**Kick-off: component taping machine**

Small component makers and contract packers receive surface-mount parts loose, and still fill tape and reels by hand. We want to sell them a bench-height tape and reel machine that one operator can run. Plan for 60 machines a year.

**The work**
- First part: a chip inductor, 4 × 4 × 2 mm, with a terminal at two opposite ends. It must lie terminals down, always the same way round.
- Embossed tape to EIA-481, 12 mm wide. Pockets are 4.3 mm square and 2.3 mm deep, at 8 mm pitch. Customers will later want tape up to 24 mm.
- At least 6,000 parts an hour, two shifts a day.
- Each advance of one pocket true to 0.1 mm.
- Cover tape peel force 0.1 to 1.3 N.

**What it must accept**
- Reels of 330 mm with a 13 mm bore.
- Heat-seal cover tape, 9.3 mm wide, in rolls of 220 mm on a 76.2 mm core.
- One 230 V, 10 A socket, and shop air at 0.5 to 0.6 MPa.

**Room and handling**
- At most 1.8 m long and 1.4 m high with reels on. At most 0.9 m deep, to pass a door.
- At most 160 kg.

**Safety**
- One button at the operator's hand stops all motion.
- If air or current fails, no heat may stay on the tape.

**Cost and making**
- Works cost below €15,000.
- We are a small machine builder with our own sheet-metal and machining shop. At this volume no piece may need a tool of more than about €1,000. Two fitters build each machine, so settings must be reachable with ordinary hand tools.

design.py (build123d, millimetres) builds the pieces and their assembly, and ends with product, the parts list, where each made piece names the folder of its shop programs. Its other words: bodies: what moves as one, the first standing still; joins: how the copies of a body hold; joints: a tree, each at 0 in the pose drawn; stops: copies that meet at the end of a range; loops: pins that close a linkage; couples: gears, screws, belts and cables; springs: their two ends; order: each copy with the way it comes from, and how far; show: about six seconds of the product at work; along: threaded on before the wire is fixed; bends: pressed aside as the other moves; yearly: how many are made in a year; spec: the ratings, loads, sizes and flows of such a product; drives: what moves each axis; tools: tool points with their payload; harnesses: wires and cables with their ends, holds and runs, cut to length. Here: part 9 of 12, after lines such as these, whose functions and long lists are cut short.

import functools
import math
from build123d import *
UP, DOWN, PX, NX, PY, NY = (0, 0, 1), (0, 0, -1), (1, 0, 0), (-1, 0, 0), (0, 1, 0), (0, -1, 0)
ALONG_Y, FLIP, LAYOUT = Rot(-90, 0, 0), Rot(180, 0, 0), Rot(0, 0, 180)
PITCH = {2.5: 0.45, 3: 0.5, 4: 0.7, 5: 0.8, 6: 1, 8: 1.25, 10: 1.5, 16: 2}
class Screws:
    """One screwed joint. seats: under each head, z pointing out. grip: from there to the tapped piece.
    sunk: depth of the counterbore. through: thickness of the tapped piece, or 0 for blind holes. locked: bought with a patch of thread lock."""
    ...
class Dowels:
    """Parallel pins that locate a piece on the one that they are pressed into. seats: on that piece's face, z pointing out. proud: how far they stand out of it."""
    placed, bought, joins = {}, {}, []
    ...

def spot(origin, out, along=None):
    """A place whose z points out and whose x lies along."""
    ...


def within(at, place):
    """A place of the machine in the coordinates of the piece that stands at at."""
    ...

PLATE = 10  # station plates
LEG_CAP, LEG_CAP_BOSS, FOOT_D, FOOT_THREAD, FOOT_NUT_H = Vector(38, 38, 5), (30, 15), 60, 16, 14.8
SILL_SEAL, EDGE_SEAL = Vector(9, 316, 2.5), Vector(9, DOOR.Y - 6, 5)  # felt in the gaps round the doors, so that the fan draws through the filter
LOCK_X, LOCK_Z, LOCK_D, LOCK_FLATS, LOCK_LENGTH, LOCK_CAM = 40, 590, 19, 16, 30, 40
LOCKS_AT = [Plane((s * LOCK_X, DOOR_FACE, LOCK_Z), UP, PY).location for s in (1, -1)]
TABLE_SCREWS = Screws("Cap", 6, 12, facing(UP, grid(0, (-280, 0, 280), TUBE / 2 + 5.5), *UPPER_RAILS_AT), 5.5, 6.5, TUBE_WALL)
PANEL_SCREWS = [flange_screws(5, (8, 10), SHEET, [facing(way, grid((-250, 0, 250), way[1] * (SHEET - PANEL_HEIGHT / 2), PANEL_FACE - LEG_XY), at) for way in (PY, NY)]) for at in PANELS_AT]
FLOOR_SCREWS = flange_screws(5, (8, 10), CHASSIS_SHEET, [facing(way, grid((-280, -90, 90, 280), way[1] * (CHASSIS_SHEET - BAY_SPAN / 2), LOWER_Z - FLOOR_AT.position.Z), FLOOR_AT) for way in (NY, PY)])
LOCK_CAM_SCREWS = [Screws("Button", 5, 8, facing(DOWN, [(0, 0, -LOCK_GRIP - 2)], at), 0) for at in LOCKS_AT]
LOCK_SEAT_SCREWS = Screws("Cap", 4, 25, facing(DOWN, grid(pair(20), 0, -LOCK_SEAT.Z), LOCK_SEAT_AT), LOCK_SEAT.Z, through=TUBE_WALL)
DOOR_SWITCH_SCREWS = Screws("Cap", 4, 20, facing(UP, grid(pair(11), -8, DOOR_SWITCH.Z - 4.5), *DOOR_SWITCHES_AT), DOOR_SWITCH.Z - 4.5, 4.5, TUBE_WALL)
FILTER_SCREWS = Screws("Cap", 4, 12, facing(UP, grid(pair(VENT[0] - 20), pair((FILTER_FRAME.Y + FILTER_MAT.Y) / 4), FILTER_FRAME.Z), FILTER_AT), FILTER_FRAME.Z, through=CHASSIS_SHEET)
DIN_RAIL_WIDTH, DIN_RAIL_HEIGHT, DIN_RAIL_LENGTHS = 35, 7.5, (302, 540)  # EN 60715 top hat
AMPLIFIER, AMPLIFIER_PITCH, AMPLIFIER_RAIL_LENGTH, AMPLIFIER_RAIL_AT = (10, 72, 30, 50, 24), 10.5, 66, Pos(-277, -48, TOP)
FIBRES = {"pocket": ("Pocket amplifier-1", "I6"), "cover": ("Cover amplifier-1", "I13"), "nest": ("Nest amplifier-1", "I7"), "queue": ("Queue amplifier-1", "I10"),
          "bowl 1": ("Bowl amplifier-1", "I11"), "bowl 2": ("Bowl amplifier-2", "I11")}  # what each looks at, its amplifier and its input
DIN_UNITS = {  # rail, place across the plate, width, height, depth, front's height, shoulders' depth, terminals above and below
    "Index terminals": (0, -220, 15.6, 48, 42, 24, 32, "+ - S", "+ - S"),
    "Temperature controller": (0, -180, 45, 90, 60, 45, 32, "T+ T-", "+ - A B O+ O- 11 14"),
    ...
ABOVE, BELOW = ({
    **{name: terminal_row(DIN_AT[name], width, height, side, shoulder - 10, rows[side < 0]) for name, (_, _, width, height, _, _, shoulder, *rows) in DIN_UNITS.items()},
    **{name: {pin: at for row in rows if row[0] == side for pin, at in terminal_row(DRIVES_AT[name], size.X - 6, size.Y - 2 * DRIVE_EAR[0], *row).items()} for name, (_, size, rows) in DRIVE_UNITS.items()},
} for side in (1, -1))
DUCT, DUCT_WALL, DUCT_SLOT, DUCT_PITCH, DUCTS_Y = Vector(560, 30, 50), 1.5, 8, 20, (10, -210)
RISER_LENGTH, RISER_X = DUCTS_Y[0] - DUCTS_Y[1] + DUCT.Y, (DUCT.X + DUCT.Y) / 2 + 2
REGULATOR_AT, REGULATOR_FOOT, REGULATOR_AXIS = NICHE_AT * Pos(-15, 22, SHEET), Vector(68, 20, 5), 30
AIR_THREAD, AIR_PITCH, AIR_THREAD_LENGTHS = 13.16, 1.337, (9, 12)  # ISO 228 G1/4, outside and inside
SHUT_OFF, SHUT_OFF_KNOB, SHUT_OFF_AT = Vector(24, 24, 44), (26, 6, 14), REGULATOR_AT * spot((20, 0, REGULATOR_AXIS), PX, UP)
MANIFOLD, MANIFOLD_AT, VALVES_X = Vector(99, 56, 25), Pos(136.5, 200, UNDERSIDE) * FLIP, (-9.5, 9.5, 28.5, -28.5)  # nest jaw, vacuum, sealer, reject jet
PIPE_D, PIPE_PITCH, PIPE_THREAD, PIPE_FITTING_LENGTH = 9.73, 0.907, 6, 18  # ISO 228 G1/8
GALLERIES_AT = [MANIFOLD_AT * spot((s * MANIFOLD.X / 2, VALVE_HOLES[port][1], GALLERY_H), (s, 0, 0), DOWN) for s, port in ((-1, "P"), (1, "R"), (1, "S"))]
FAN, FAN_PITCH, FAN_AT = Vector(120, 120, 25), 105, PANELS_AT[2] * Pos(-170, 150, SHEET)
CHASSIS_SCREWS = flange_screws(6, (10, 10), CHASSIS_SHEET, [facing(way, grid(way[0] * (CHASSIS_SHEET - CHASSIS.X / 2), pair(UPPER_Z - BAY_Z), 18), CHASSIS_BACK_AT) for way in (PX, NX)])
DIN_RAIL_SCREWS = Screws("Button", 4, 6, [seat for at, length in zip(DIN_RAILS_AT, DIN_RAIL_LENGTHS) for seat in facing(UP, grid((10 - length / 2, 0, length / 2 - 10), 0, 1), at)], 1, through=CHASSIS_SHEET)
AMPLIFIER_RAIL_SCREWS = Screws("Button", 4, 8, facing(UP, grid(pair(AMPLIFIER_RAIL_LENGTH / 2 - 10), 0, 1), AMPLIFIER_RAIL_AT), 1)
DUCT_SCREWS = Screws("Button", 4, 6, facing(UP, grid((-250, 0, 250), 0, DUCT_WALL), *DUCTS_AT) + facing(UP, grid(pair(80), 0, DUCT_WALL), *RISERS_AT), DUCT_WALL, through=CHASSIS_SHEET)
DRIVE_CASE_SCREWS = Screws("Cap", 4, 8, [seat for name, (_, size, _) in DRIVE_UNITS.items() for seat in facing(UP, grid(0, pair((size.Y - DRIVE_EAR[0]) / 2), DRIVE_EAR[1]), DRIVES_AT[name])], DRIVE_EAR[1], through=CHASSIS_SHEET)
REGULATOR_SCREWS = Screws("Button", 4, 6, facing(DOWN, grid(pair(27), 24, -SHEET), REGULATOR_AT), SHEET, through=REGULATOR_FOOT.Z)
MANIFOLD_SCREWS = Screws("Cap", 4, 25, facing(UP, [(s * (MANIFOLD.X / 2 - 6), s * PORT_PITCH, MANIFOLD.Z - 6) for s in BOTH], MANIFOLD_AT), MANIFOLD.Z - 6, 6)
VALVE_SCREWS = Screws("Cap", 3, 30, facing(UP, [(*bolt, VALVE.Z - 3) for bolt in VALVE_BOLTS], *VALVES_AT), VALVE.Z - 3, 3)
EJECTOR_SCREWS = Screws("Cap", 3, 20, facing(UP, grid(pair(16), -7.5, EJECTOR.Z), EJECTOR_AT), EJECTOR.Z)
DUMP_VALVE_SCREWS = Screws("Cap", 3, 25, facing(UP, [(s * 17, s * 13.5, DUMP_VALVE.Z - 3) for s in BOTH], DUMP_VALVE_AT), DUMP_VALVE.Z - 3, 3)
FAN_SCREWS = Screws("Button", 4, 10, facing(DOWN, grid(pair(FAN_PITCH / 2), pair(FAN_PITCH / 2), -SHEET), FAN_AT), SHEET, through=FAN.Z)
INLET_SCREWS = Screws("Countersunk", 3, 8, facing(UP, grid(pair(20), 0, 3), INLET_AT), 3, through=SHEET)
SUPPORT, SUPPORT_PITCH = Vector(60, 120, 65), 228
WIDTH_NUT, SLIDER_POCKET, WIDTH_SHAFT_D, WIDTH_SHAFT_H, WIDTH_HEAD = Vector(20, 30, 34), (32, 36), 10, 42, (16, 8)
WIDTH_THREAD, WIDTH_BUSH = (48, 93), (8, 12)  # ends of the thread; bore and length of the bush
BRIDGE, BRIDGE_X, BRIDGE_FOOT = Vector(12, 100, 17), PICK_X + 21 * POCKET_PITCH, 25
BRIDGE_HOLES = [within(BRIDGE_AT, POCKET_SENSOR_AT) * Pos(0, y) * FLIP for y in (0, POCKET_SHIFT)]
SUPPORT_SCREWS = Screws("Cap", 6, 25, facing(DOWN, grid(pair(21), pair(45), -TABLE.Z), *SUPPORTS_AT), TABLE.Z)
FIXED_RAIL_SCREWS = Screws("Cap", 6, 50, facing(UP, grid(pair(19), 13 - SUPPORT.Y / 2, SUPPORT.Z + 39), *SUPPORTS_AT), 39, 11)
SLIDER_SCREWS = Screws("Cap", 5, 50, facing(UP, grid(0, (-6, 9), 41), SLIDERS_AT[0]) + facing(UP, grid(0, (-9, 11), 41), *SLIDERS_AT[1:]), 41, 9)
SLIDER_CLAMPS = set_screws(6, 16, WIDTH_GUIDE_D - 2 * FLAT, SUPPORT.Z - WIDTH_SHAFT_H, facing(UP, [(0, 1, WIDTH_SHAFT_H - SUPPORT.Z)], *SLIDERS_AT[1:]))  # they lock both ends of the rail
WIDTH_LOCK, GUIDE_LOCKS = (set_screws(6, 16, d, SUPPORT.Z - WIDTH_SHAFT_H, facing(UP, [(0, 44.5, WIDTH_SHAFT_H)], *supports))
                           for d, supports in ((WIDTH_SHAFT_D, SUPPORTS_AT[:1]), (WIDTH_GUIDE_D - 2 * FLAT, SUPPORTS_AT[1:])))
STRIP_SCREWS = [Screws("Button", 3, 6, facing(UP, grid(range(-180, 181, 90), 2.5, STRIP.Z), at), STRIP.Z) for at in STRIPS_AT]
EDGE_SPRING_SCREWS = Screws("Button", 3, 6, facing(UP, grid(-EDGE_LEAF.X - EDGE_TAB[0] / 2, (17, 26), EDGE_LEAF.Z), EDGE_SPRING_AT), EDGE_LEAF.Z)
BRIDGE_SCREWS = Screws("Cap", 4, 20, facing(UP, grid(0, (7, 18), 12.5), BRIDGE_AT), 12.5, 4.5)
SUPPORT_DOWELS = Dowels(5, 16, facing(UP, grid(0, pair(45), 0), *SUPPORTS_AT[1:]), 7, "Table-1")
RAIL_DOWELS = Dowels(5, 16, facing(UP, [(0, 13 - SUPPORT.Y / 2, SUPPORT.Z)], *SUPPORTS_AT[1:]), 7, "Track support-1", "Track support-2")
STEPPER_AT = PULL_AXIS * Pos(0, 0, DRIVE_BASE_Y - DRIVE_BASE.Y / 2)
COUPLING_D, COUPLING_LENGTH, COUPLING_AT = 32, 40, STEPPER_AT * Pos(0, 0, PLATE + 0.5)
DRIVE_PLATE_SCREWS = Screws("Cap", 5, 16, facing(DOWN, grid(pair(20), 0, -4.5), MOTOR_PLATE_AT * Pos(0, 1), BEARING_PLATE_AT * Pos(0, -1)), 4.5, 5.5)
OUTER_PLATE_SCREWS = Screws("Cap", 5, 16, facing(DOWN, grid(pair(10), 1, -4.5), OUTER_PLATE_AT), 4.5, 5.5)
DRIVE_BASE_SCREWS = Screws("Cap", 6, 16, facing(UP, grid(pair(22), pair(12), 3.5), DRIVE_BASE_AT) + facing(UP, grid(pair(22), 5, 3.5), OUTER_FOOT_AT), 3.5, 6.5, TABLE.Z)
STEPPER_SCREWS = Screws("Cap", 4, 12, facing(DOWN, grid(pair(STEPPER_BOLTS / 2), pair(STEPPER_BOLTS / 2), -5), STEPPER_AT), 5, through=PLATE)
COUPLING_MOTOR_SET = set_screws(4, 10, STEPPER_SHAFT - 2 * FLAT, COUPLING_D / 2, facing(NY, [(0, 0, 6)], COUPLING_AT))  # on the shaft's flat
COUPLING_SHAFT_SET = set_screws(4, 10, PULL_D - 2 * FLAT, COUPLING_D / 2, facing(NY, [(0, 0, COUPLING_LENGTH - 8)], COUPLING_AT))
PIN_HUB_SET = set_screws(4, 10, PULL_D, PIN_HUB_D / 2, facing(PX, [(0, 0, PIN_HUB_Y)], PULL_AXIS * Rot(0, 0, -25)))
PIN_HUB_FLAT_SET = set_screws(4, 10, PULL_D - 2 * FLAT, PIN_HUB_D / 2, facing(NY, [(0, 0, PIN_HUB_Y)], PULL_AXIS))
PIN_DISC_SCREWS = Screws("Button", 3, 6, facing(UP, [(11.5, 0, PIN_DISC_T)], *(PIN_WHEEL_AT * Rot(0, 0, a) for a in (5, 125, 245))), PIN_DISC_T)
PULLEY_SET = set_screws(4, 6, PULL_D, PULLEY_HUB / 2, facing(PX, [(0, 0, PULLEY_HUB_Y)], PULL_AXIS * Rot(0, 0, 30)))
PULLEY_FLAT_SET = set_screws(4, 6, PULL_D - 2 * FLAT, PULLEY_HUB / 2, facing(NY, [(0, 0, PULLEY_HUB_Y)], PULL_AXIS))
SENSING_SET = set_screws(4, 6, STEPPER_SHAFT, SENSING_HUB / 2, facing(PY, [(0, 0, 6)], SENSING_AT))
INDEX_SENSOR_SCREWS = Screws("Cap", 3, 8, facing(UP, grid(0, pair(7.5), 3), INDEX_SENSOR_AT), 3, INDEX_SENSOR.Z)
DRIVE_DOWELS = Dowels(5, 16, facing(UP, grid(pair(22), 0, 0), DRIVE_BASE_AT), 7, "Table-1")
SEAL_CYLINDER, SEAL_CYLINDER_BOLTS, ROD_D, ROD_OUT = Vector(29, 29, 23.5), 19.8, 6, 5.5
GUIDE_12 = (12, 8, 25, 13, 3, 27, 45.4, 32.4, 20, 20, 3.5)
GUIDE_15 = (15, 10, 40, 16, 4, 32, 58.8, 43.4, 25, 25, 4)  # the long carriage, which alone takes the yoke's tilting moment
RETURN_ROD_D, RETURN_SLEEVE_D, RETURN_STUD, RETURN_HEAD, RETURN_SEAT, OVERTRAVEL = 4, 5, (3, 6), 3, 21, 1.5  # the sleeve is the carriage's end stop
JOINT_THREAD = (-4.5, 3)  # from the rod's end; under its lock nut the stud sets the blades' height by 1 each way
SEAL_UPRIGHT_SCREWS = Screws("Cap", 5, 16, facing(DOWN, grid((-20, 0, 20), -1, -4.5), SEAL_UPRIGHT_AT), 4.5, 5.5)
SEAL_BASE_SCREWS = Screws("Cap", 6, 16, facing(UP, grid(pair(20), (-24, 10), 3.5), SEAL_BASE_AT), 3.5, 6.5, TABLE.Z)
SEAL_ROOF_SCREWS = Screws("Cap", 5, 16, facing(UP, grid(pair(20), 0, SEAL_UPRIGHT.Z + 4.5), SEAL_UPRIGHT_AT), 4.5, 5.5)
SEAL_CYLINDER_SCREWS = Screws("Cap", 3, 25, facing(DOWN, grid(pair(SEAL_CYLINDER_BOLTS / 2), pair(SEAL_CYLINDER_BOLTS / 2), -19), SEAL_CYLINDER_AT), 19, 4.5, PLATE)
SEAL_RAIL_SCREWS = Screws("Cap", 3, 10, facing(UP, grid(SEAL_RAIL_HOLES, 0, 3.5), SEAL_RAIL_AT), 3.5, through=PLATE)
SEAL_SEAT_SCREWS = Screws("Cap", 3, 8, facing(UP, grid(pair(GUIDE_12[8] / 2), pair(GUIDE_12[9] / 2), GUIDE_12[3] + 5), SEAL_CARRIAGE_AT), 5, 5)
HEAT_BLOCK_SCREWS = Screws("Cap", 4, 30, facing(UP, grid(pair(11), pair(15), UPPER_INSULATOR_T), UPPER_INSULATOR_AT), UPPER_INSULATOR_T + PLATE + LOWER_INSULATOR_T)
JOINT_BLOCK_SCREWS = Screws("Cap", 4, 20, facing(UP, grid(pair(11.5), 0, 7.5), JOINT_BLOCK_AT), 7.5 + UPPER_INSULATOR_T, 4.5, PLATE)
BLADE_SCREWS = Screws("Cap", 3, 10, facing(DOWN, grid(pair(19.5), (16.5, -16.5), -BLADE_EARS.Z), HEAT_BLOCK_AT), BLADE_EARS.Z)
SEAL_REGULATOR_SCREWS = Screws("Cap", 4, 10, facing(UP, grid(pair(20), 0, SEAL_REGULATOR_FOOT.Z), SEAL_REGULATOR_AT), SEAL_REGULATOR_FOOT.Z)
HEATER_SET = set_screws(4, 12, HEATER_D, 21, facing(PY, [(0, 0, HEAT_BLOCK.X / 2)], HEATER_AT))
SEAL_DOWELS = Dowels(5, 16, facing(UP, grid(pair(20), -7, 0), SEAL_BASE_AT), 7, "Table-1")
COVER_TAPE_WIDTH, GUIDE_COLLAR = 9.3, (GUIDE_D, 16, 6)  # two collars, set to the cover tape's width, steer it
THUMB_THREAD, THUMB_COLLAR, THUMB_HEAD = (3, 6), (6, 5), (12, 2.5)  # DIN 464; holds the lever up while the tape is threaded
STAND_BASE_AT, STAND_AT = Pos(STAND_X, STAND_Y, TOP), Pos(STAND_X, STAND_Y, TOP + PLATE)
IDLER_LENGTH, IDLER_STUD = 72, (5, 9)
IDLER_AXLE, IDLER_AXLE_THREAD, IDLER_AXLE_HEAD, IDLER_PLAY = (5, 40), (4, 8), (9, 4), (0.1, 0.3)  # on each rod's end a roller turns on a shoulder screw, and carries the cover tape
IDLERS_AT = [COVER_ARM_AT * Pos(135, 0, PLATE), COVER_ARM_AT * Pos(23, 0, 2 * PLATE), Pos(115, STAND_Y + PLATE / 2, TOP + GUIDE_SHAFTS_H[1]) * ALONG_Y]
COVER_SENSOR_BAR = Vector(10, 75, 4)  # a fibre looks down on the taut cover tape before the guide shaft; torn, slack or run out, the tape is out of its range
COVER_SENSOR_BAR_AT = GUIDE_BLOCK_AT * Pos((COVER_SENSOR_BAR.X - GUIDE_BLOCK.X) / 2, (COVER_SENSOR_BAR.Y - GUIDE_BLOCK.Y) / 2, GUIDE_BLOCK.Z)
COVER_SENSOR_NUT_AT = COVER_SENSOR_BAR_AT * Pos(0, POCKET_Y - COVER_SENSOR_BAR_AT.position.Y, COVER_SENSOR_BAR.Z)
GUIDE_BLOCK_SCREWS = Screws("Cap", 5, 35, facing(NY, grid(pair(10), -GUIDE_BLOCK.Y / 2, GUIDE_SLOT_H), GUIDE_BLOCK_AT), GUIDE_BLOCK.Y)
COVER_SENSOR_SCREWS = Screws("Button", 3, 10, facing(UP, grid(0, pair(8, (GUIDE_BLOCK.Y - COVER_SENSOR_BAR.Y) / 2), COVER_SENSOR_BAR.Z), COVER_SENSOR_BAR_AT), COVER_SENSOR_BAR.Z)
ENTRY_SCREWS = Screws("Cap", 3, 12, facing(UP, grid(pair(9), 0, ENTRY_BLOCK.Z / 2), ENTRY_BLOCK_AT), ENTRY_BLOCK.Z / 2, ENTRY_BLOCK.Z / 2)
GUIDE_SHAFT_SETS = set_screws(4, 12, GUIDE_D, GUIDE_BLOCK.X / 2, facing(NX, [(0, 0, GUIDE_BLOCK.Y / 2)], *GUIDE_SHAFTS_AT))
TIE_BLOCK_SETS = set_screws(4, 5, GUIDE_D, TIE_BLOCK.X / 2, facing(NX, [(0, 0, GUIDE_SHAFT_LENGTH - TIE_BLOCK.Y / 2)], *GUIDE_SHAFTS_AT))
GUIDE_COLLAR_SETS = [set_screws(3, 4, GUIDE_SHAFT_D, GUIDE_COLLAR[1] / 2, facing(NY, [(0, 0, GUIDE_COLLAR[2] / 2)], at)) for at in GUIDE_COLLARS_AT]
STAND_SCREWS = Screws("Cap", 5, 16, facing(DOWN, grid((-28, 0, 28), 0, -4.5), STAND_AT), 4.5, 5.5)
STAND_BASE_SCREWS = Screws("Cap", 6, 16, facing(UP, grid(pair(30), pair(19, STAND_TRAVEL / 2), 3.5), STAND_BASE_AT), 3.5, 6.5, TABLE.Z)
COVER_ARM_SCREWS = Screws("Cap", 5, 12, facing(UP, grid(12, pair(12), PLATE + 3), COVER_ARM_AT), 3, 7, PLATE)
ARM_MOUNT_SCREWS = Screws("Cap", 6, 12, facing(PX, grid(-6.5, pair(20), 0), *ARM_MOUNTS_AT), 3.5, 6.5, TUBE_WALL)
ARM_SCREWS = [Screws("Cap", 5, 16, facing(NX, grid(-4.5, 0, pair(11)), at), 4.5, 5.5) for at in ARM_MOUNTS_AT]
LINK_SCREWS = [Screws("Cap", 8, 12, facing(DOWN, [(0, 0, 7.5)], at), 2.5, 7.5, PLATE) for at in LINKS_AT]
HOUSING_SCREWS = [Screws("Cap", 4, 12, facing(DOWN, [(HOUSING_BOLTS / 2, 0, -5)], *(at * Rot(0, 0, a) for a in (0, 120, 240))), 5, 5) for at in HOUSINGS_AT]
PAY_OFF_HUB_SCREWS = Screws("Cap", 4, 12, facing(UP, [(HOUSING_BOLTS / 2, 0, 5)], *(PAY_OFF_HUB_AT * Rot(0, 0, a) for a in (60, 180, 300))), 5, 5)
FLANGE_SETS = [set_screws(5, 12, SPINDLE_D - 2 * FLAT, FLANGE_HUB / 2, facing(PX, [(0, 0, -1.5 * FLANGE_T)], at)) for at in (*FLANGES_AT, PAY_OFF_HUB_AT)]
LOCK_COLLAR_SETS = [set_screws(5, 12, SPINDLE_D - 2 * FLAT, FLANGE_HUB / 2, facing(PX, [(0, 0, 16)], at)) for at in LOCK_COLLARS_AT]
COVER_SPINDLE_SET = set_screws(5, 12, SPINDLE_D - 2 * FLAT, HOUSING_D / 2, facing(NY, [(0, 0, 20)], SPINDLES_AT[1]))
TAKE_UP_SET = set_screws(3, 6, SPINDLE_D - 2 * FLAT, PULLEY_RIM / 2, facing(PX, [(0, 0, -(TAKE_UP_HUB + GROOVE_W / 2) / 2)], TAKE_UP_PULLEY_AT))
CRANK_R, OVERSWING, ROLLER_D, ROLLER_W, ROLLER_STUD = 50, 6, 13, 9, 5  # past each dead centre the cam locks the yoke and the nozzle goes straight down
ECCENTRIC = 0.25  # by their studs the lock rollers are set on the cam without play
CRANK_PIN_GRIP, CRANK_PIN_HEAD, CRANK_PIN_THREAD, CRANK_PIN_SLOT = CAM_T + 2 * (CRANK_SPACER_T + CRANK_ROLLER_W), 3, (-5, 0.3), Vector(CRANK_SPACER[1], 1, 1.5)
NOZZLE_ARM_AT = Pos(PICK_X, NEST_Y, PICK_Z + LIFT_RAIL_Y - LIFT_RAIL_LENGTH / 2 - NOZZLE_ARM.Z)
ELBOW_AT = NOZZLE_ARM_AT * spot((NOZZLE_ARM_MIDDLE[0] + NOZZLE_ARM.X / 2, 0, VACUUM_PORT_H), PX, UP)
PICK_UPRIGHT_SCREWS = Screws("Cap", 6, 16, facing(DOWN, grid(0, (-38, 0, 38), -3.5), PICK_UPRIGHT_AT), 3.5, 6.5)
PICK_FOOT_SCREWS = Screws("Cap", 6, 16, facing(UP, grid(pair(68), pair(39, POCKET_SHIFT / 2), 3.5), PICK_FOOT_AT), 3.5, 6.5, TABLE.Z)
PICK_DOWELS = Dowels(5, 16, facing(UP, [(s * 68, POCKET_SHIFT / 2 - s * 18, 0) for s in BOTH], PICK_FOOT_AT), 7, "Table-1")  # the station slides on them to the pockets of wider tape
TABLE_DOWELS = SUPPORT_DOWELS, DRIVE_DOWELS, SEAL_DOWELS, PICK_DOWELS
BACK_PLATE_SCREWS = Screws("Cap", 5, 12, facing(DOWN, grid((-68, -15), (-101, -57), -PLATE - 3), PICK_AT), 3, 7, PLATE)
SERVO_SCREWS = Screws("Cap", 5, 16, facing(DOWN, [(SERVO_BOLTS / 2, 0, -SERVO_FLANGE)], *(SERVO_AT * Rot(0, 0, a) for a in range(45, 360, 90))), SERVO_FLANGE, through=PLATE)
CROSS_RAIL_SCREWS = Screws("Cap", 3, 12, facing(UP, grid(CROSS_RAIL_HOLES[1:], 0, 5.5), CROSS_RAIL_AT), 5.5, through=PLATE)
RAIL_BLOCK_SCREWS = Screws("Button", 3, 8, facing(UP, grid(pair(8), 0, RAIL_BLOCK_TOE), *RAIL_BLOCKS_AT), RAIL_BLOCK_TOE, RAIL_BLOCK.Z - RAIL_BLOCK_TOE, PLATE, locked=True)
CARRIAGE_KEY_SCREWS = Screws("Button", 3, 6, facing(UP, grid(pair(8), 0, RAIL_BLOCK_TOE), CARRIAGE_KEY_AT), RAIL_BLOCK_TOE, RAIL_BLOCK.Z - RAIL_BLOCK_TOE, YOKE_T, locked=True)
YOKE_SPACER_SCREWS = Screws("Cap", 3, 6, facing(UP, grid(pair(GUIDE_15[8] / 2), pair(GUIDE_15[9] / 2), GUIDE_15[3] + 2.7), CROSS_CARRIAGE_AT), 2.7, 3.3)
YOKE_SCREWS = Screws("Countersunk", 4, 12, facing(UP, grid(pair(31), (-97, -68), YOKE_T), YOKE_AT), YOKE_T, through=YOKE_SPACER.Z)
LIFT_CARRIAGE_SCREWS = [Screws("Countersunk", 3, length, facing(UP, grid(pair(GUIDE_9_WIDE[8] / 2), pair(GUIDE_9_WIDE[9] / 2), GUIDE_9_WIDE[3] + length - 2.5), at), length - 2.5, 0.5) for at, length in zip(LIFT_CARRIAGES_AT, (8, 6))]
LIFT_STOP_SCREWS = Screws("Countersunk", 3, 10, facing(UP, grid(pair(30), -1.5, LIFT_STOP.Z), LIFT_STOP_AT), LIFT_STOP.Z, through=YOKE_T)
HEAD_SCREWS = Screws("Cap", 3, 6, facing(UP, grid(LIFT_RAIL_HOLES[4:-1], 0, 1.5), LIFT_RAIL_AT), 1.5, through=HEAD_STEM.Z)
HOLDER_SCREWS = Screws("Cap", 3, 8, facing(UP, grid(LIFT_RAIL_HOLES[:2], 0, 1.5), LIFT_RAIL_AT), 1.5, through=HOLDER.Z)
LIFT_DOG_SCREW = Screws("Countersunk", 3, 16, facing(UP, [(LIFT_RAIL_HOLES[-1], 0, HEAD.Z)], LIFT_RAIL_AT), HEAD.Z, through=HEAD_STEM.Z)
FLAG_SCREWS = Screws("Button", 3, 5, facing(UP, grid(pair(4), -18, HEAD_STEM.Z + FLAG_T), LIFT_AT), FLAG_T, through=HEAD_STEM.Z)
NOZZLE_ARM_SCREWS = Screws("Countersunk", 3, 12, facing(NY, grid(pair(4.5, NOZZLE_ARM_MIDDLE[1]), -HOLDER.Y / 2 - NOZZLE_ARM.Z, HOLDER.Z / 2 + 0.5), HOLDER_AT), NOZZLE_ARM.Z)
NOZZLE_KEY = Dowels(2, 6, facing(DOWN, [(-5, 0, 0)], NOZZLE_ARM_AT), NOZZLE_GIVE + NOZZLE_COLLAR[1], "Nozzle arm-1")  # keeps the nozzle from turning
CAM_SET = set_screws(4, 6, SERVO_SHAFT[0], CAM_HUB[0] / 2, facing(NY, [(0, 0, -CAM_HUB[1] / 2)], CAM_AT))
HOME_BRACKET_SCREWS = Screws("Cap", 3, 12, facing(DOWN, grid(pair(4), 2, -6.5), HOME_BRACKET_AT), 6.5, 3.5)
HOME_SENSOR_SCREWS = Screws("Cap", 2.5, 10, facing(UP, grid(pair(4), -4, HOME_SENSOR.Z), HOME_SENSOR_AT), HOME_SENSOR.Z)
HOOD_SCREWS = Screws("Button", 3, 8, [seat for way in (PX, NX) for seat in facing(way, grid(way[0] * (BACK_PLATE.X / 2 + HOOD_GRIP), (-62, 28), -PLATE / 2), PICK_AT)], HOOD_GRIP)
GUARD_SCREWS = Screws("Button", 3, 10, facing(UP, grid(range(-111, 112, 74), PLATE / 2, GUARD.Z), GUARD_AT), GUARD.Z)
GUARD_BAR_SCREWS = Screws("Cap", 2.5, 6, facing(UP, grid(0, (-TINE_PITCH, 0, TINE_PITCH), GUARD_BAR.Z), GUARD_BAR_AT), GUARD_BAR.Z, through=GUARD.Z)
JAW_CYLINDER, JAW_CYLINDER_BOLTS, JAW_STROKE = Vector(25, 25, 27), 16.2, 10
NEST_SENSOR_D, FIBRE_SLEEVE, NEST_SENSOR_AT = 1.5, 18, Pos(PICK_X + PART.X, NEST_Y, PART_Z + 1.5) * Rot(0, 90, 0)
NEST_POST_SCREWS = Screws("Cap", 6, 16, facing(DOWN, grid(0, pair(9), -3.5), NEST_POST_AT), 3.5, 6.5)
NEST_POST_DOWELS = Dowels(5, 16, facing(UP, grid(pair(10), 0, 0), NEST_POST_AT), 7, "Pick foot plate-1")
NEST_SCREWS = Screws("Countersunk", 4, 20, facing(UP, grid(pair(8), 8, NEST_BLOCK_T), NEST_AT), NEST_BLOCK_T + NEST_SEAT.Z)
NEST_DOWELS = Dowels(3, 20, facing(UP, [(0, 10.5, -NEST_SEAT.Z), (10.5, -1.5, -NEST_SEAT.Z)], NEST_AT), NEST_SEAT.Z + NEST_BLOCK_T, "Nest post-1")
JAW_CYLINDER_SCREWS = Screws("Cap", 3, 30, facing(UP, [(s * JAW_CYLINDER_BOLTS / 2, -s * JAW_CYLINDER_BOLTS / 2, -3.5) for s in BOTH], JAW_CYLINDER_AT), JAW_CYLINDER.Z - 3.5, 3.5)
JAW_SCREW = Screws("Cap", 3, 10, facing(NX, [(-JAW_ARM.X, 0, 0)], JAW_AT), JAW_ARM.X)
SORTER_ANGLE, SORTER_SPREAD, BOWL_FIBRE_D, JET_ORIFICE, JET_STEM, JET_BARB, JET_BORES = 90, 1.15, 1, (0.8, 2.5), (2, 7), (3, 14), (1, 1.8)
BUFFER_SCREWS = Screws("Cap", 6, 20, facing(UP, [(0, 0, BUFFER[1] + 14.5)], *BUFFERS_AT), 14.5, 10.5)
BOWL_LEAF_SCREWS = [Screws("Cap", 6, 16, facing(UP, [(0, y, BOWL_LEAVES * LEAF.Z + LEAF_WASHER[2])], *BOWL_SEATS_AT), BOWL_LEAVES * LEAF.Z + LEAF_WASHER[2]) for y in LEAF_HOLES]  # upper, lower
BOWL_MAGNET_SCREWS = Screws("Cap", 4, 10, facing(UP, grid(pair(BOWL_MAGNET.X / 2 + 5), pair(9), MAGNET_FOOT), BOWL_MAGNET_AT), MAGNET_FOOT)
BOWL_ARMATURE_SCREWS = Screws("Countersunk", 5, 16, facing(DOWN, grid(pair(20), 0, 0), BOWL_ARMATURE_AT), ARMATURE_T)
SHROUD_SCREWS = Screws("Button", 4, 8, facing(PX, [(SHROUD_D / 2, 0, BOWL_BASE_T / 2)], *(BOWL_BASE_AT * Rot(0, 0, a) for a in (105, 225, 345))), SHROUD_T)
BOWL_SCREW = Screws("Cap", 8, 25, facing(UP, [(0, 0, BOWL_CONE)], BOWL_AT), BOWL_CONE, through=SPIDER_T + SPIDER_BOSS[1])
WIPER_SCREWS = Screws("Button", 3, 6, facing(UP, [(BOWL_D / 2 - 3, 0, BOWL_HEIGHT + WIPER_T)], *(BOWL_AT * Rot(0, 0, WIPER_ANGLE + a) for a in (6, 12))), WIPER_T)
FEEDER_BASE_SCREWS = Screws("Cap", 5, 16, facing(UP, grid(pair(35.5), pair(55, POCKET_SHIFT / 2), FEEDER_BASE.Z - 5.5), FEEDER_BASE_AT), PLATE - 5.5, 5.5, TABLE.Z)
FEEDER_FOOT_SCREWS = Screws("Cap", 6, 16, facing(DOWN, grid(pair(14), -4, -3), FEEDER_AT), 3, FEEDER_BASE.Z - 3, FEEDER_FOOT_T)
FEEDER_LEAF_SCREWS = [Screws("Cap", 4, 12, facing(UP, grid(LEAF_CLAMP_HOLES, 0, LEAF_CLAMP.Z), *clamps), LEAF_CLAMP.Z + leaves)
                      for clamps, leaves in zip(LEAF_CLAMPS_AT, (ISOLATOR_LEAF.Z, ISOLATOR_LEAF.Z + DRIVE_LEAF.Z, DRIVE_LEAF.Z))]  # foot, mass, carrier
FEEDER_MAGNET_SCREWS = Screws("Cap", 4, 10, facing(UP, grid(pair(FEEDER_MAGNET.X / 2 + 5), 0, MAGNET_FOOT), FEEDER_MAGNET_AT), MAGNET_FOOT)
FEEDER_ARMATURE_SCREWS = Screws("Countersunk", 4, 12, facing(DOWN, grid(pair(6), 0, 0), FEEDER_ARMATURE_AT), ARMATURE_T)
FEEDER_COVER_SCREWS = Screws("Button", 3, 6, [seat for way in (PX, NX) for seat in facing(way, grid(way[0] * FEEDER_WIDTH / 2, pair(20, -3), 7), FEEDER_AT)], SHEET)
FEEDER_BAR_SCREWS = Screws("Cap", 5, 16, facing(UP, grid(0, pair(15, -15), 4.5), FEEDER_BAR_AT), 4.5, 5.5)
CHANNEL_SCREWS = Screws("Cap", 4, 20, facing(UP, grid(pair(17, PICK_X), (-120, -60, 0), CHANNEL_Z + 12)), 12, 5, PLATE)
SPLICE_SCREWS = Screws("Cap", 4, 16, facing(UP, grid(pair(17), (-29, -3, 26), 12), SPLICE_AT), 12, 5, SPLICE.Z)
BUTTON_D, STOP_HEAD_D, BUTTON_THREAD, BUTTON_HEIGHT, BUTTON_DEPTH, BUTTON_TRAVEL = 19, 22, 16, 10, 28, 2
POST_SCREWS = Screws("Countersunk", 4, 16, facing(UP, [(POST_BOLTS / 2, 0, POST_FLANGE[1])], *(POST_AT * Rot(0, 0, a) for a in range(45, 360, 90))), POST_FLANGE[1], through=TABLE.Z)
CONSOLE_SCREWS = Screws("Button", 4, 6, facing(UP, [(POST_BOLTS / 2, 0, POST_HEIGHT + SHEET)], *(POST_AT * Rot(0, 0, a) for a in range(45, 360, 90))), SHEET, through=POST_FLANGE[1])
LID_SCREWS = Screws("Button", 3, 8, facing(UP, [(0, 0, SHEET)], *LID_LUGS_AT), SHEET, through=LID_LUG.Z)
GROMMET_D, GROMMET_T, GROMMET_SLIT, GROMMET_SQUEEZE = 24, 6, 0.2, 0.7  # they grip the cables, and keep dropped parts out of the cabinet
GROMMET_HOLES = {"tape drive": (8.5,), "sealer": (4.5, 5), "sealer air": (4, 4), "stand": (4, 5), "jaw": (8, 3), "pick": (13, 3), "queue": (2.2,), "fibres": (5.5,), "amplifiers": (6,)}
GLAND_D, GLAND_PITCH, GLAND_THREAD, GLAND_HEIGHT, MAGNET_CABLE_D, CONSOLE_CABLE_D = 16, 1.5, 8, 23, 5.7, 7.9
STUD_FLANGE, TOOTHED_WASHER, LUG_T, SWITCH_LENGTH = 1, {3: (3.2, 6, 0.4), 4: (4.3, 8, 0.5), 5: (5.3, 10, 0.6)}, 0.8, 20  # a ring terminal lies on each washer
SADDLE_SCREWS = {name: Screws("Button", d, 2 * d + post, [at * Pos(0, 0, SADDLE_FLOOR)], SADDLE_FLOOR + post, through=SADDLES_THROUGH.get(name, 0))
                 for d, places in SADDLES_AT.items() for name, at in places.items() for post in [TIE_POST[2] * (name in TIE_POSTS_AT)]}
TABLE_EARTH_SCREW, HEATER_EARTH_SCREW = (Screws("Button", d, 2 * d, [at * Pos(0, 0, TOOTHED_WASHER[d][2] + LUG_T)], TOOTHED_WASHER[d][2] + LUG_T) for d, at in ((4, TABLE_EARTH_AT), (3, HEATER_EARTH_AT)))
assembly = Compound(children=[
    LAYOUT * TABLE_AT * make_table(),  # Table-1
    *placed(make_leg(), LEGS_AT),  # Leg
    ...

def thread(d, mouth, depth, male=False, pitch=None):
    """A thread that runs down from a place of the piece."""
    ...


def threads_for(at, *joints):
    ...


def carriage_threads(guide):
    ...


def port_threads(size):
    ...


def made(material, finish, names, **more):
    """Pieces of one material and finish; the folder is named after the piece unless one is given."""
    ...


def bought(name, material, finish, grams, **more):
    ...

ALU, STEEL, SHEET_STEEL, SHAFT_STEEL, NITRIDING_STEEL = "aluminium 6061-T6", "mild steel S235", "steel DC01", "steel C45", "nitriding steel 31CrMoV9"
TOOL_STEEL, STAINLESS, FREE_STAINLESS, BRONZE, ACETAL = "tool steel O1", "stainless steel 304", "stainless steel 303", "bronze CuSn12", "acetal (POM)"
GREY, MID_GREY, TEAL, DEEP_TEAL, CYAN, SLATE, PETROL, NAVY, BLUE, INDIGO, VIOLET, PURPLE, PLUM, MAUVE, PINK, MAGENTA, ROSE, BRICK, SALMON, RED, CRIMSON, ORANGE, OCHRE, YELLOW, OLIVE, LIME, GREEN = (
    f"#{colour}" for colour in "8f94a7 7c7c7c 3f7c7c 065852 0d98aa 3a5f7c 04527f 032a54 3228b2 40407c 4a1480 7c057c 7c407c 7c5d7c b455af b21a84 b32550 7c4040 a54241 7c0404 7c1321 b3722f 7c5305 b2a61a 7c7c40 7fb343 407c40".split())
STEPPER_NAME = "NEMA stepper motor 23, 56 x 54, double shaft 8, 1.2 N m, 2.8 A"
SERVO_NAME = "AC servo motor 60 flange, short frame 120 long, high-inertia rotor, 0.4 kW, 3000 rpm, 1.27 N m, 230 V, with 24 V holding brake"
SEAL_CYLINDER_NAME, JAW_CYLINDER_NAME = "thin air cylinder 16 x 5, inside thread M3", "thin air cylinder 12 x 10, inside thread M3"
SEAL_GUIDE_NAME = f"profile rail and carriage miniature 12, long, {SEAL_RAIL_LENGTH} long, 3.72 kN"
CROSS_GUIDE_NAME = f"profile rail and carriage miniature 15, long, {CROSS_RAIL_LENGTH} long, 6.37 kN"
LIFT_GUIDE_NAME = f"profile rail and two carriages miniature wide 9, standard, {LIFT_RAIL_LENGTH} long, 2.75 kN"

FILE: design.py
LOCK_NAME, BUTTON_NAME, STOP_NAME = "cam lock 19 x 30, cam 40, keyed alike", "push button 16 mm, momentary, 1 NO + 1 NC, 3 A", "emergency stop button 16 mm, low head, twist release, 2 NC"
HERE, DIN_RAILS = Location(), ("Terminal rail", "DIN rail")
AMPLIFIERS = [copy for copy, _ in FIBRES.values()]
IDLER_THREAD = [thread(IDLER_STUD[0], Pos(0, 0, -1.5), IDLER_STUD[1] - 1.5, True), thread(IDLER_AXLE_THREAD[0], Pos(0, 0, IDLER_LENGTH), IDLER_AXLE_THREAD[1] + 2 * PITCH[IDLER_AXLE_THREAD[0]])]
ROD_THREAD, BUTTON_THREADS = [thread(3, Pos(0, 0, ROD_OUT), 6)], [thread(BUTTON_THREAD, HERE, 12, True, 1)]
PIPE_THREADS = [thread(PIPE_D, HERE, PIPE_THREAD, True, PIPE_PITCH)]

PIECES = {
    **made(ALU, TEAL, "Table"),
    **made(STEEL, GREY, "Leg, Lower side rail, Lower front rail, Lower rear rail, Take-up side rail, Upper front rail, Pay-off side rail, Upper rear rail"),
    **made(STEEL, GREY, "Leg cap", threads=[thread(FOOT_THREAD, Pos(0, 0, LEG_CAP_BOSS[1]), LEG_CAP_BOSS[1] + LEG_CAP.Z)]),
    **made(SHEET_STEEL, GREEN, "Side panel", folder="panel"),
    **made(SHEET_STEEL, BRICK, "Rear panel", folder="panel"),
    **made(SHEET_STEEL, GREEN, "Service panel, Air niche, Left door, Right door"),
    **made("galvanised steel DX51D", "zinc steel", "Cabinet floor, Mounting plate"),
    **made(ACETAL, "black plastic", "Cable bush, Post bush, Press ring, Core hub"),
    **made(ALU, "aluminium", "Valve manifold", threads=[thread(PIPE_D, within(MANIFOLD_AT, at), PIPE_THREAD + 2, pitch=PIPE_PITCH) for at in GALLERIES_AT]),
    **made("rubber NBR", "black rubber", "Valve gasket"),
    **made("rubber PU", "#7c7c40 rubber", "Stop pad"),
    **made("PA12", "dark grey plastic", "Filter frame"),
    **made("foam", "black foam", "Filter mat"),
    **made(ALU, GREY, "Lock seat, Drive base, Belt pulley, Sensing wheel, Stand base, Arm mount, Take-up pulley, Pick foot plate, Home bracket, Splice plate"),
    **made(ALU, GREY, "Sensor bridge", threads=[thread(4, hole, BRIDGE.Z - 2) for hole in BRIDGE_HOLES]),
    **made(ALU, RED, "Screw support, Track support"),
    **made(ALU, PLUM, "Fixed rail, Adjustable rail, Entry block, Pin wheel hub"),
    **made(BRONZE, "bronze", "Rail slider, Width bush"),
    **made(BRONZE, "bronze", "Width nut", threads=[thread(WIDTH_SHAFT_D, Pos(0, WIDTH_NUT.Y / 2, WIDTH_SHAFT_H - SUPPORT.Z) * ALONG_Y, WIDTH_NUT.Y)]),
    **made(FREE_STAINLESS, "stainless steel", "Width screw", threads=[thread(WIDTH_SHAFT_D, Pos(0, 0, WIDTH_THREAD[1]), WIDTH_THREAD[1] - WIDTH_THREAD[0], True)]),
    **made(FREE_STAINLESS, "stainless steel", "Width guide, Lever shaft, Press pin, Reel spindle, Cover tape spindle, Crank spacer, Nozzle, Jaw finger, Reject jet"),
    **made(STAINLESS, "stainless steel", "Hold-down strip, Pocket cover, Pin wheel, Bowl wiper, Finger guard, Guard bar"),
    **made("stainless spring steel 301", "stainless steel", "Edge spring", flexible=True),
    **made(ALU, OCHRE, "Motor plate"),
    **made(ALU, SLATE, "Bearing plate"),
    **made(ALU, GREEN, "Outer bearing plate, Outer foot, Press lever"),

    **made(SHAFT_STEEL, INDIGO, "Pull shaft"),
    **made(ALU, ORANGE, "Sealer base"),
    **made(ALU, DEEP_TEAL, "Sealer upright"),
    **made(ALU, TEAL, "Cylinder plate, Nest post"),
    **made(ALU, NAVY, "Carriage seat"),
    **made("GPO-3 laminate", "#7c0404 plastic", "Upper insulator"),
    **made("PEEK", "#8f94a7 plastic", "Lower insulator"),
    **made("brass C360", "brass", "Heating block"),
    **made("copper CuCr1Zr", "copper", "Sealing blade"),
    **made(SHAFT_STEEL, TEAL, "Joint block, Pay-off spindle"),
    **made(FREE_STAINLESS, "stainless steel", "Joint stud", threads=[thread(3, Pos(0, 0, JOINT_THREAD[1]), JOINT_THREAD[1] - JOINT_THREAD[0], True)]),
    **made(FREE_STAINLESS, "stainless steel", "Crank pin", threads=[thread(ROLLER_STUD, Pos(0, 0, CRANK_PIN_THREAD[1]), CRANK_PIN_THREAD[1] - CRANK_PIN_THREAD[0], True)]),
    **made(FREE_STAINLESS, "stainless steel", "Return rod", threads=[thread(RETURN_STUD[0], Pos(0, 0, -1.5), RETURN_STUD[1] - 1.5, True)]),
    **made(ALU, YELLOW, "Guide block"),
    **made(ALU, PURPLE, "Tie block, Cover tape arm"),
    **made(FREE_STAINLESS, PINK, "Tape guide shaft"),
    **made(ALU, MAGENTA, "Stand upright", threads=[thread(IDLER_STUD[0], within(STAND_AT, at), PLATE) for at in IDLERS_AT[1:]]),
    **made(ALU, PLUM, "Upper idler rod", folder="idler_rod", threads=IDLER_THREAD),
    **made(ALU, CYAN, "Middle idler rod", folder="idler_rod", threads=IDLER_THREAD),
    **made(ALU, YELLOW, "Lower idler rod", folder="idler_rod", threads=IDLER_THREAD),
    **made(ACETAL, f"{PLUM} plastic", "Upper idler roller", folder="idler_roller"),
    **made(ACETAL, f"{CYAN} plastic", "Middle idler roller", folder="idler_roller"),
    **made(ACETAL, f"{YELLOW} plastic", "Lower idler roller", folder="idler_roller"),
    **made(STAINLESS, "stainless steel", "Cover sensor bar", threads=[thread(4, within(COVER_SENSOR_BAR_AT, COVER_SENSOR_NUT_AT), COVER_SENSOR_BAR.Z)]),
    **made(ALU, ROSE, "Take-up arm", folder="reel_arm"),
    **made(ALU, INDIGO, "Pay-off arm", folder="reel_arm"),
    **made(ALU, LIME, "Take-up link, Pay-off link"),
    **made(ALU, GREY, "Take-up housing", folder="bearing_housing"),
    **made(ALU, VIOLET, "Cover tape housing"),
    **made(ALU, "aluminium", "Bearing spacer, Lift dog, Bowl spider, Feeder foot, Feeder carrier"),
    **made("felt", "grey felt", "Clutch felt"),
    **made(ALU, GREY, "Take-up flange, Pay-off flange", folder="reel_flange"),
    **made(ALU, GREEN, "Cover tape flange", folder="reel_flange"),
    **made(ALU, VIOLET, "Pressure disc"),
    **made(ALU, GREY, "Cover tape disc", folder="pressure_disc"),
    **made(STAINLESS, "stainless steel", "Reel spring, Drag spring, Return spring, Nozzle spring, Jaw spring"),
    **made(ALU, GREY, "Lock collar, Pay-off hub"),
    **made(ALU, INDIGO, "Cover tape collar", folder="lock_collar"),
    **made(ALU, BLUE, "Pick upright"),
    **made(ALU, SALMON, "Back plate"),
    **made("PC", "clear", "Clear cover"),
    **made(NITRIDING_STEEL, TEAL, "Crank cam"),
    **made(SHAFT_STEEL, OLIVE, "Rail block"),
    **made(ALU, MAGENTA, "Yoke spacer"),
    **made(NITRIDING_STEEL, GREEN, "Yoke"),
    **made(NITRIDING_STEEL, CRIMSON, "Lift head"),
    **made(ACETAL, "#201890 plastic", "Lift stop"),
    **made(SHEET_STEEL, VIOLET, "Home flag"),
    **made(ALU, OLIVE, "Nozzle holder"),
    **made(BRONZE, "bronze", "Nozzle arm", threads=[thread(5, within(NOZZLE_ARM_AT, ELBOW_AT), 4.5)]),
    **made(TOOL_STEEL, RED, "Nest seat"),
    **made(TOOL_STEEL, "blackened steel", "Nest block"),
    **made(SHAFT_STEEL, "blackened steel", "Nest jaw"),
    **made("cast iron", "dark grey paint", "Bowl base"),
    **made("spring steel", "blackened steel", "Leaf spring, Lever spring"),
    **made("spring steel", "blackened steel", "Drive leaf, Isolator leaf", flexible=True),
    **made(STEEL, "zinc steel", "Leaf clamp"),
    **made(SHEET_STEEL, MID_GREY, "Bowl shroud, Control box"),
    **made(ALU, MID_GREY, "Bowl"),
    **made(STEEL, MAUVE, "Feeder base, Feeder mass"),
    **made(SHEET_STEEL, MAUVE, "Right feeder cover, Left feeder cover"),
    **made(ALU, MAUVE, "Feeder bar"),
    **made(NITRIDING_STEEL, "polished steel", "Feed channel, Inlet channel"),
    **made(ALU, RED, "Channel cover, Inlet cover"),
    **made(STEEL, PETROL, "Post"),
    **made(STEEL, RED, "Post foot, Post head"),
    **made(STEEL, MID_GREY, "Lid lug"),
    **made(SHEET_STEEL, GREY, "Box lid"),

    **Screws.bought,
    **Dowels.bought,
    "Nut M16": {"bought": "ISO4032 M16"},
    **{f"Thin nut M{d}": {"bought": f"ISO4035 M{d}"} for d in (3, 4, 5)},
    **{f"E-clip {groove}": {"bought": f"DIN6799 {groove}"} for groove in (2.3, 3.2)},
    "Thumb screw": bought("knurled thumb screw M3 x 6, with collar, head 12 x 7.5", "steel", "blackened steel", 3.6, threads=[thread(THUMB_THREAD[0], HERE, THUMB_THREAD[1], True)]),
    "Guide collar": bought("set collar 10 x 16 x 6, tapped M3", FREE_STAINLESS, "stainless steel", 5.6, threads=[thread(3, spot((0, -GUIDE_COLLAR[1] / 2, GUIDE_COLLAR[2] / 2), NY), 3)]),
    **{f"Bearing {size} {ring}": {"bought": f"BEARING {size}"} for size in (6801, 6901) for ring in ("inner", "outer")},
    "Circlip 8": bought("shaft circlip DIN 471 8 x 0.8, groove 7.6 x 0.9", "spring steel", "blackened steel", 0.2, flexible=True),
    "Circlip 10": bought("shaft circlip DIN 471 10 x 1, groove 9.6 x 1.1", "spring steel", "blackened steel", 0.4, flexible=True),
    "Circlip 12": bought("shaft circlip DIN 471 12 x 1, groove 11.5 x 1.1", "spring steel", "blackened steel", 0.5, flexible=True),
    "Levelling foot": bought("levelling foot M16 x 70, base 60, with rubber pad, 800 kg", "zinc steel", "zinc steel", 300, threads=[thread(FOOT_THREAD, Pos(0, 0, 106), 70, True)]),
    **{f"{name} felt": bought(f"self-adhesive felt strip {size.X:g} x {size.Z:g}, {size.Y:g} long", "felt", "black felt", grams) for name, size, grams in (("Sill", SILL_SEAL, 2), ("Edge", EDGE_SEAL, 6))},
    "Door pivot": bought("shoulder screw 6 x 5, M5", "steel", "blackened steel", 4, threads=[thread(5, HERE, 7, True)]),
    "Idler axle": bought("shoulder screw 5 x 40, M4", "stainless steel", "stainless steel", 9, threads=[thread(IDLER_AXLE_THREAD[0], HERE, IDLER_AXLE_THREAD[1], True)]),
    "Pivot washer": bought("nylon washer 6.2 x 12 x 2", "PA6", "white plastic", 0.2),
    "Packing washer": bought("shim washer 6.4 x 16 x 2, or from 0.5 to 3 thick to suit", "zinc steel", "zinc steel", 2.6),
    "Lock barrel": bought(LOCK_NAME, "zinc die-cast", "chrome", 28, threads=[thread(LOCK_D, HERE, LOCK_LENGTH, True, 1)]),
    "Lock plug": bought(LOCK_NAME, "zinc die-cast", "chrome", 26, threads=threads_for(LOCKS_AT[0], LOCK_CAM_SCREWS[0])),
    "Lock cam": bought("cam 40 x 16 x 2 for a cam lock, square 7", "zinc steel", "zinc steel", 11),
    "Lock nut": bought("panel nut M19 x 1", "zinc steel", "zinc steel", 3.2, threads=[thread(LOCK_D, Pos(0, 0, 3), 3, pitch=1)]),
    "Door switch": bought("coded magnetic safety switch, 2 reed contacts closed within 5 mm, with lead and M8 socket for one more in series, 24 V 0.1 A", "PBT-GF30", "red plastic", 26),
    "Door magnet": bought("coded magnet for a safety switch, two holes at 36", "PBT-GF30", "red plastic", 14),
    **{name: bought(f"top-hat rail 35 x 7.5, {length} long", "zinc steel", "zinc steel", round(0.36 * length)) for name, length in (*zip(DIN_RAILS, DIN_RAIL_LENGTHS), ("Amplifier rail", AMPLIFIER_RAIL_LENGTH))},
    "Main breaker": bought("residual-current circuit breaker with overcurrent trip (RCBO) 2-pole C6, 30 mA type F, 230 V", "PA6-GF30 V0", "white plastic", 200),
    "Contactor": bought("snap-on mini contactor 4-pole 9 A, coil 24 V DC", "PA6-GF30 V0", "light grey plastic", 230),
    "Safety relay": bought("safety relay 24 V, two channels, monitored manual reset", "PA6-GF30 V0", "yellow plastic", 190),
    "Power supply": bought("snap-on power supply in a metal case, 230 V to 24 V 5 A 120 W", "aluminium", "aluminium", 560),
    "PLC": bought("PLC CPU, 14 in, 10 transistor out with two pulse trains and 4 more on a signal board, 110 wide, 24 V 12 W", "PC V0", "dark grey plastic", 415),
    "Temperature controller": bought("rail temperature controller, PID, type K, SSR output and limit relay, RS-485, 24 V 3 W", "PC V0", "black plastic", 120),
    "Fuse module": bought("snap-on 24 V distribution module, 8 fused outputs: 7 x 2 A, 1 x 4 A", "PA6-GF30 V0", "light grey plastic", 140),
    "Earth block": bought("snap-on earth distribution block, 11 x 2.5 mm2, bonded to the rail", "PA6-GF30 V0", "#7fb030 plastic", 75),
    **{name: bought(f"snap-on feed-through terminal block, {len(ABOVE[name])}-way, 2.5 mm2 24 A", "PA6-GF30 V0", "light grey plastic", round(7.3 * len(ABOVE[name]))) for name in DIN_UNITS if name.endswith("terminals")},
    **{name: bought(f"snap-on feed-through terminal block, {len(ABOVE[name])}-way, 1.5 mm2 17 A", "PA6-GF30 V0", "light grey plastic", 5 * len(ABOVE[name])) for name in ("Fibre terminals", "Air terminals")},  # the narrow kind
    **{copy[:-2]: bought("fibre sensor amplifier, snap-on, PNP 24 V 1 W", "PC V0", "black plastic", 25) for copy in AMPLIFIERS},
    "Servo drive": bought("servo drive for motors of 0.1 to 0.4 kW, 230 V, 2.8 A, with home input and brake output, 40 x 168 x 170", "PC-ABS V0", "dark grey plastic", 1000),
    "Stepper driver": bought("stepper driver 24 V, 4.2 A, 118 x 76 x 34", "aluminium", "black paint", 280),
    **{f"{name} controller": bought("variable-frequency vibratory feeder controller 230 V 1.5 A, RS-485", "PC-ABS V0", "light grey plastic", 560) for name in ("Feeder", "Bowl")},
    "Solid state relay": bought("snap-on zero-crossing solid state relay 10 A 240 V AC, control 24 V DC", "PBT-GF30 V0", "white plastic", 160),
    **{name: bought(f"slotted wiring duct 30 x 50, {length:g} long", "PVC", "grey plastic", round(0.2 * length)) for name, length in (("Wiring duct", DUCT.X), ("Riser duct", RISER_LENGTH))},
    **{name: bought(f"lid for wiring duct 30, {length:g} long", "PVC", "grey plastic", round(0.07 * length), flexible=True) for name, length in (("Duct lid", DUCT.X), ("Riser lid", RISER_LENGTH))},
    **{f"Tie saddle M{d}": bought(f"cable tie mount, saddle, for an M{d} screw", "PA6", "black plastic", grams) for d, grams in ((3, 0.4), (4, 0.6))},
    "Tie post": bought("plastic spacer sleeve 10 x 4.2 x 32", "PA6", "black plastic", 2.4),
    **{f"{name.capitalize()} grommet": bought(f"slit cable grommet insert for a seat {GROMMET_D} x {GROMMET_T}, bored {' and '.join(map(str, holes))}", "rubber EPDM", "black rubber", 3) for name, holes in GROMMET_HOLES.items()},
    **{f"{name} gland": bought("cable gland M16 x 1.5 for cables of 5 to 10", "PA6", "light grey plastic", 6, threads=[thread(GLAND_D, HERE, GLAND_THREAD, True, GLAND_PITCH)]) for name in ("Feeder", "Post")},
    **{name: bought("weld stud ISO 13918 PT M5 x 10", "mild steel, copper-plated", "copper", 1.6, threads=[thread(5, Pos(0, 0, 10), 9, True)]) for name in ("Earth stud", "Weld stud")},
    "Nut M5": {"bought": "ISO4032 M5"},
    **{f"Toothed washer M{d}": bought(f"toothed lock washer DIN 6798 A {size[0]}", "spring steel", "zinc steel", grams) for (d, size), grams in zip(TOOTHED_WASHER.items(), (0.06, 0.14, 0.26))},
    "Cylinder switch": bought("reed switch for a round cylinder groove 4, with clamp screw and lead, 24 V 50 mA", "PA6", "black plastic", 0.5),

    "Filter regulator": bought("air filter-regulator G1/4, 5 um, with gauge and 6 mm push-in outlet, 10 bar", "aluminium", "grey paint", 290,
                               threads=[*threads_for(REGULATOR_AT, REGULATOR_SCREWS), thread(AIR_THREAD, within(REGULATOR_AT, SHUT_OFF_AT), AIR_THREAD_LENGTHS[1], pitch=AIR_PITCH)]),
    "Seal regulator": bought("miniature air pressure regulator with reverse flow, gauge in its locking knob, 4 mm push-in ports, 0.5 to 7 bar, inlet 10 bar", "PBT-GF30", "light grey plastic", 55),
    "Solenoid valve": bought("pneumatic 5/2 solenoid valve, sub-base, 18 wide, spring return, with screw-terminal plug, 24 V DC 2.5 W, 8 bar", "aluminium", "light grey paint", 95),
    "Supply fitting": bought("push-in pneumatic fitting G1/8 with sealing ring, 6 mm tube, straight, 10 bar", "brass", "nickel", 12, threads=PIPE_THREADS),
    "Silencer": bought("sintered exhaust silencer G1/8", "brass", "brass", 12, threads=PIPE_THREADS),
    "Vacuum ejector": bought("vacuum ejector with suction filter, release pulse and vacuum switch PNP 24 V, nozzle 0.7, 12 L/min, -85 kPa, 4 mm push-in ports", "PBT-GF30", "black plastic", 35),
    "Cabinet fan": bought("fan 120 x 25, 24 V 3 W", "PBT-GF30 V0", "black plastic", 150, threads=threads_for(FAN_AT, FAN_SCREWS)),
    "Mains inlet": bought("mains entry module C14 with two-pole switch and fuse T6.3 A, screwed", "PA6", "black plastic", 30),
    "Shut-off valve": bought("lockable 3/2 hand shut-off valve, venting, G1/4 female to male, 10 bar", "aluminium", "#c0281e paint", 80,
                             threads=[thread(AIR_THREAD, HERE, AIR_THREAD_LENGTHS[0], True, AIR_PITCH), thread(AIR_THREAD, Pos(0, 0, SHUT_OFF.Z), AIR_THREAD_LENGTHS[1], pitch=AIR_PITCH)]),
    "Dump valve": bought("pneumatic 3/2 solenoid dump valve, normally closed, with silencer and pressure switch PNP set to 3.5 bar, 6 mm push-in ports, 24 V DC 2 W, 10 bar", "aluminium", "light grey paint", 140),
    "Hose grommet": bought("rubber grommet for a hole of 11 in 1.5 sheet, for 6 mm tube", "rubber EPDM", "black rubber", 0.5),
    "Push-in fitting": bought("push-in pneumatic fitting M5, 4 mm tube, straight, round body, 10 bar", "brass", "nickel", 3, threads=[thread(5, HERE, 3.5, True)]),
    "Throttle fitting": bought("push-in pneumatic fitting M5 with a one-way ring throttle, meter-out, 4 mm tube, straight, 10 bar", "brass", "nickel", 5, threads=[thread(5, HERE, 3.5, True)]),
    "Barbed elbow": bought("barbed swivel elbow pneumatic fitting M5, 4 x 2.5 tube, 10 bar", "brass", "nickel", 4, threads=[thread(5, HERE, 3.5, True)]),
    "Fibre head": bought("fibre sensor head M4, diffuse", "stainless steel", "stainless steel", 1.8, threads=[thread(4, Pos(0, 0, 18), 18, True)]),
    **{f"{name} fibre": bought(f"fibre sensor head, sleeve {d}, diffuse", "stainless steel", "stainless steel", 0.2) for name, d in (("Nest", NEST_SENSOR_D), ("Queue", NEST_SENSOR_D), ("Bowl", BOWL_FIBRE_D))},
    "Index sensor": bought("reflective photo microsensor, PNP 24 V", "PBT-GF30", "black plastic", 3),
    "Home sensor": bought("slot photo microsensor, slot 5, PNP 24 V", "PBT-GF30", "black plastic", 1.5),
    "Carrier tape": bought("embossed carrier tape 12 mm, pitch 8, EIA-481", "PS", "black plastic", 3.4),
    "Component": bought("chip inductor 4 x 4 x 2", "ferrite", "light grey plastic", 0.15, prop=True),
    "Reel": bought("component reel 330 x 12, EIA-481", "PS", "#713a08 plastic", 260),
    "Cover tape reel": bought("heat-seal cover tape 9.3, level-wound 220 x 21 on a 76.2 core", "PET", "#7c5f5f plastic", 950),
    "O-ring": bought("O-ring 70 x 3", "rubber NBR", "black rubber", 2),
    "Stepper motor": bought(STEPPER_NAME, "aluminium and steel", "black paint", 680, threads=threads_for(STEPPER_AT, INDEX_SENSOR_SCREWS)),
    "Stepper shaft": bought(STEPPER_NAME, "stainless steel 303", "ground steel", 35),
    "Coupling": bought("slit beam coupling 32 x 40, bores 8 and 12, 4 N m", "aluminium", "#7a5c40 paint", 75, threads=threads_for(COUPLING_AT, COUPLING_MOTOR_SET, COUPLING_SHAFT_SET)),
    "Round belt": bought("weldable round drive belt 3 mm, 670 long", "TPU", "green rubber", 5.8),
    "Servo motor": bought(SERVO_NAME, "aluminium and steel", "black paint", 1500),
    "Servo shaft": bought(SERVO_NAME, SHAFT_STEEL, "steel", 90),
    "Cam follower": bought("ball-bearing track roller 5 x 13 x 4, shielded, greased for life, 1.08 kN", "bearing steel", "ground steel", 2.5),
    "Eccentric follower": bought("eccentric cam follower 13 x 9, stud M5 offset 0.25, hexagon socket at both ends", "bearing steel", "ground steel", 10.5, threads=[thread(5, Pos(ECCENTRIC, 0, -5.5), 7.5, True)]),
    "Seal cylinder": bought(SEAL_CYLINDER_NAME, "aluminium", "#8a6f6f paint", 45, threads=port_threads(SEAL_CYLINDER)),
    "Seal cylinder rod": bought(SEAL_CYLINDER_NAME, "stainless steel", "stainless steel", 6, threads=ROD_THREAD),
    "Jaw cylinder": bought(JAW_CYLINDER_NAME, "aluminium", "aluminium", 40, threads=port_threads(JAW_CYLINDER)),
    "Jaw cylinder rod": bought(JAW_CYLINDER_NAME, "stainless steel", "stainless steel", 6, threads=ROD_THREAD),
    "Sealer rail": bought(SEAL_GUIDE_NAME, "bearing steel", "ground steel", 85),
    "Sealer carriage": bought(SEAL_GUIDE_NAME, "bearing steel", GREEN, 54, threads=carriage_threads(GUIDE_12)),
    "Cross rail": bought(CROSS_GUIDE_NAME, "bearing steel", GREEN, 265),
    "Cross carriage": bought(CROSS_GUIDE_NAME, "bearing steel", GREEN, 92, threads=carriage_threads(GUIDE_15)),
    "Lift rail": bought(LIFT_GUIDE_NAME, "bearing steel", GREEN, 160),
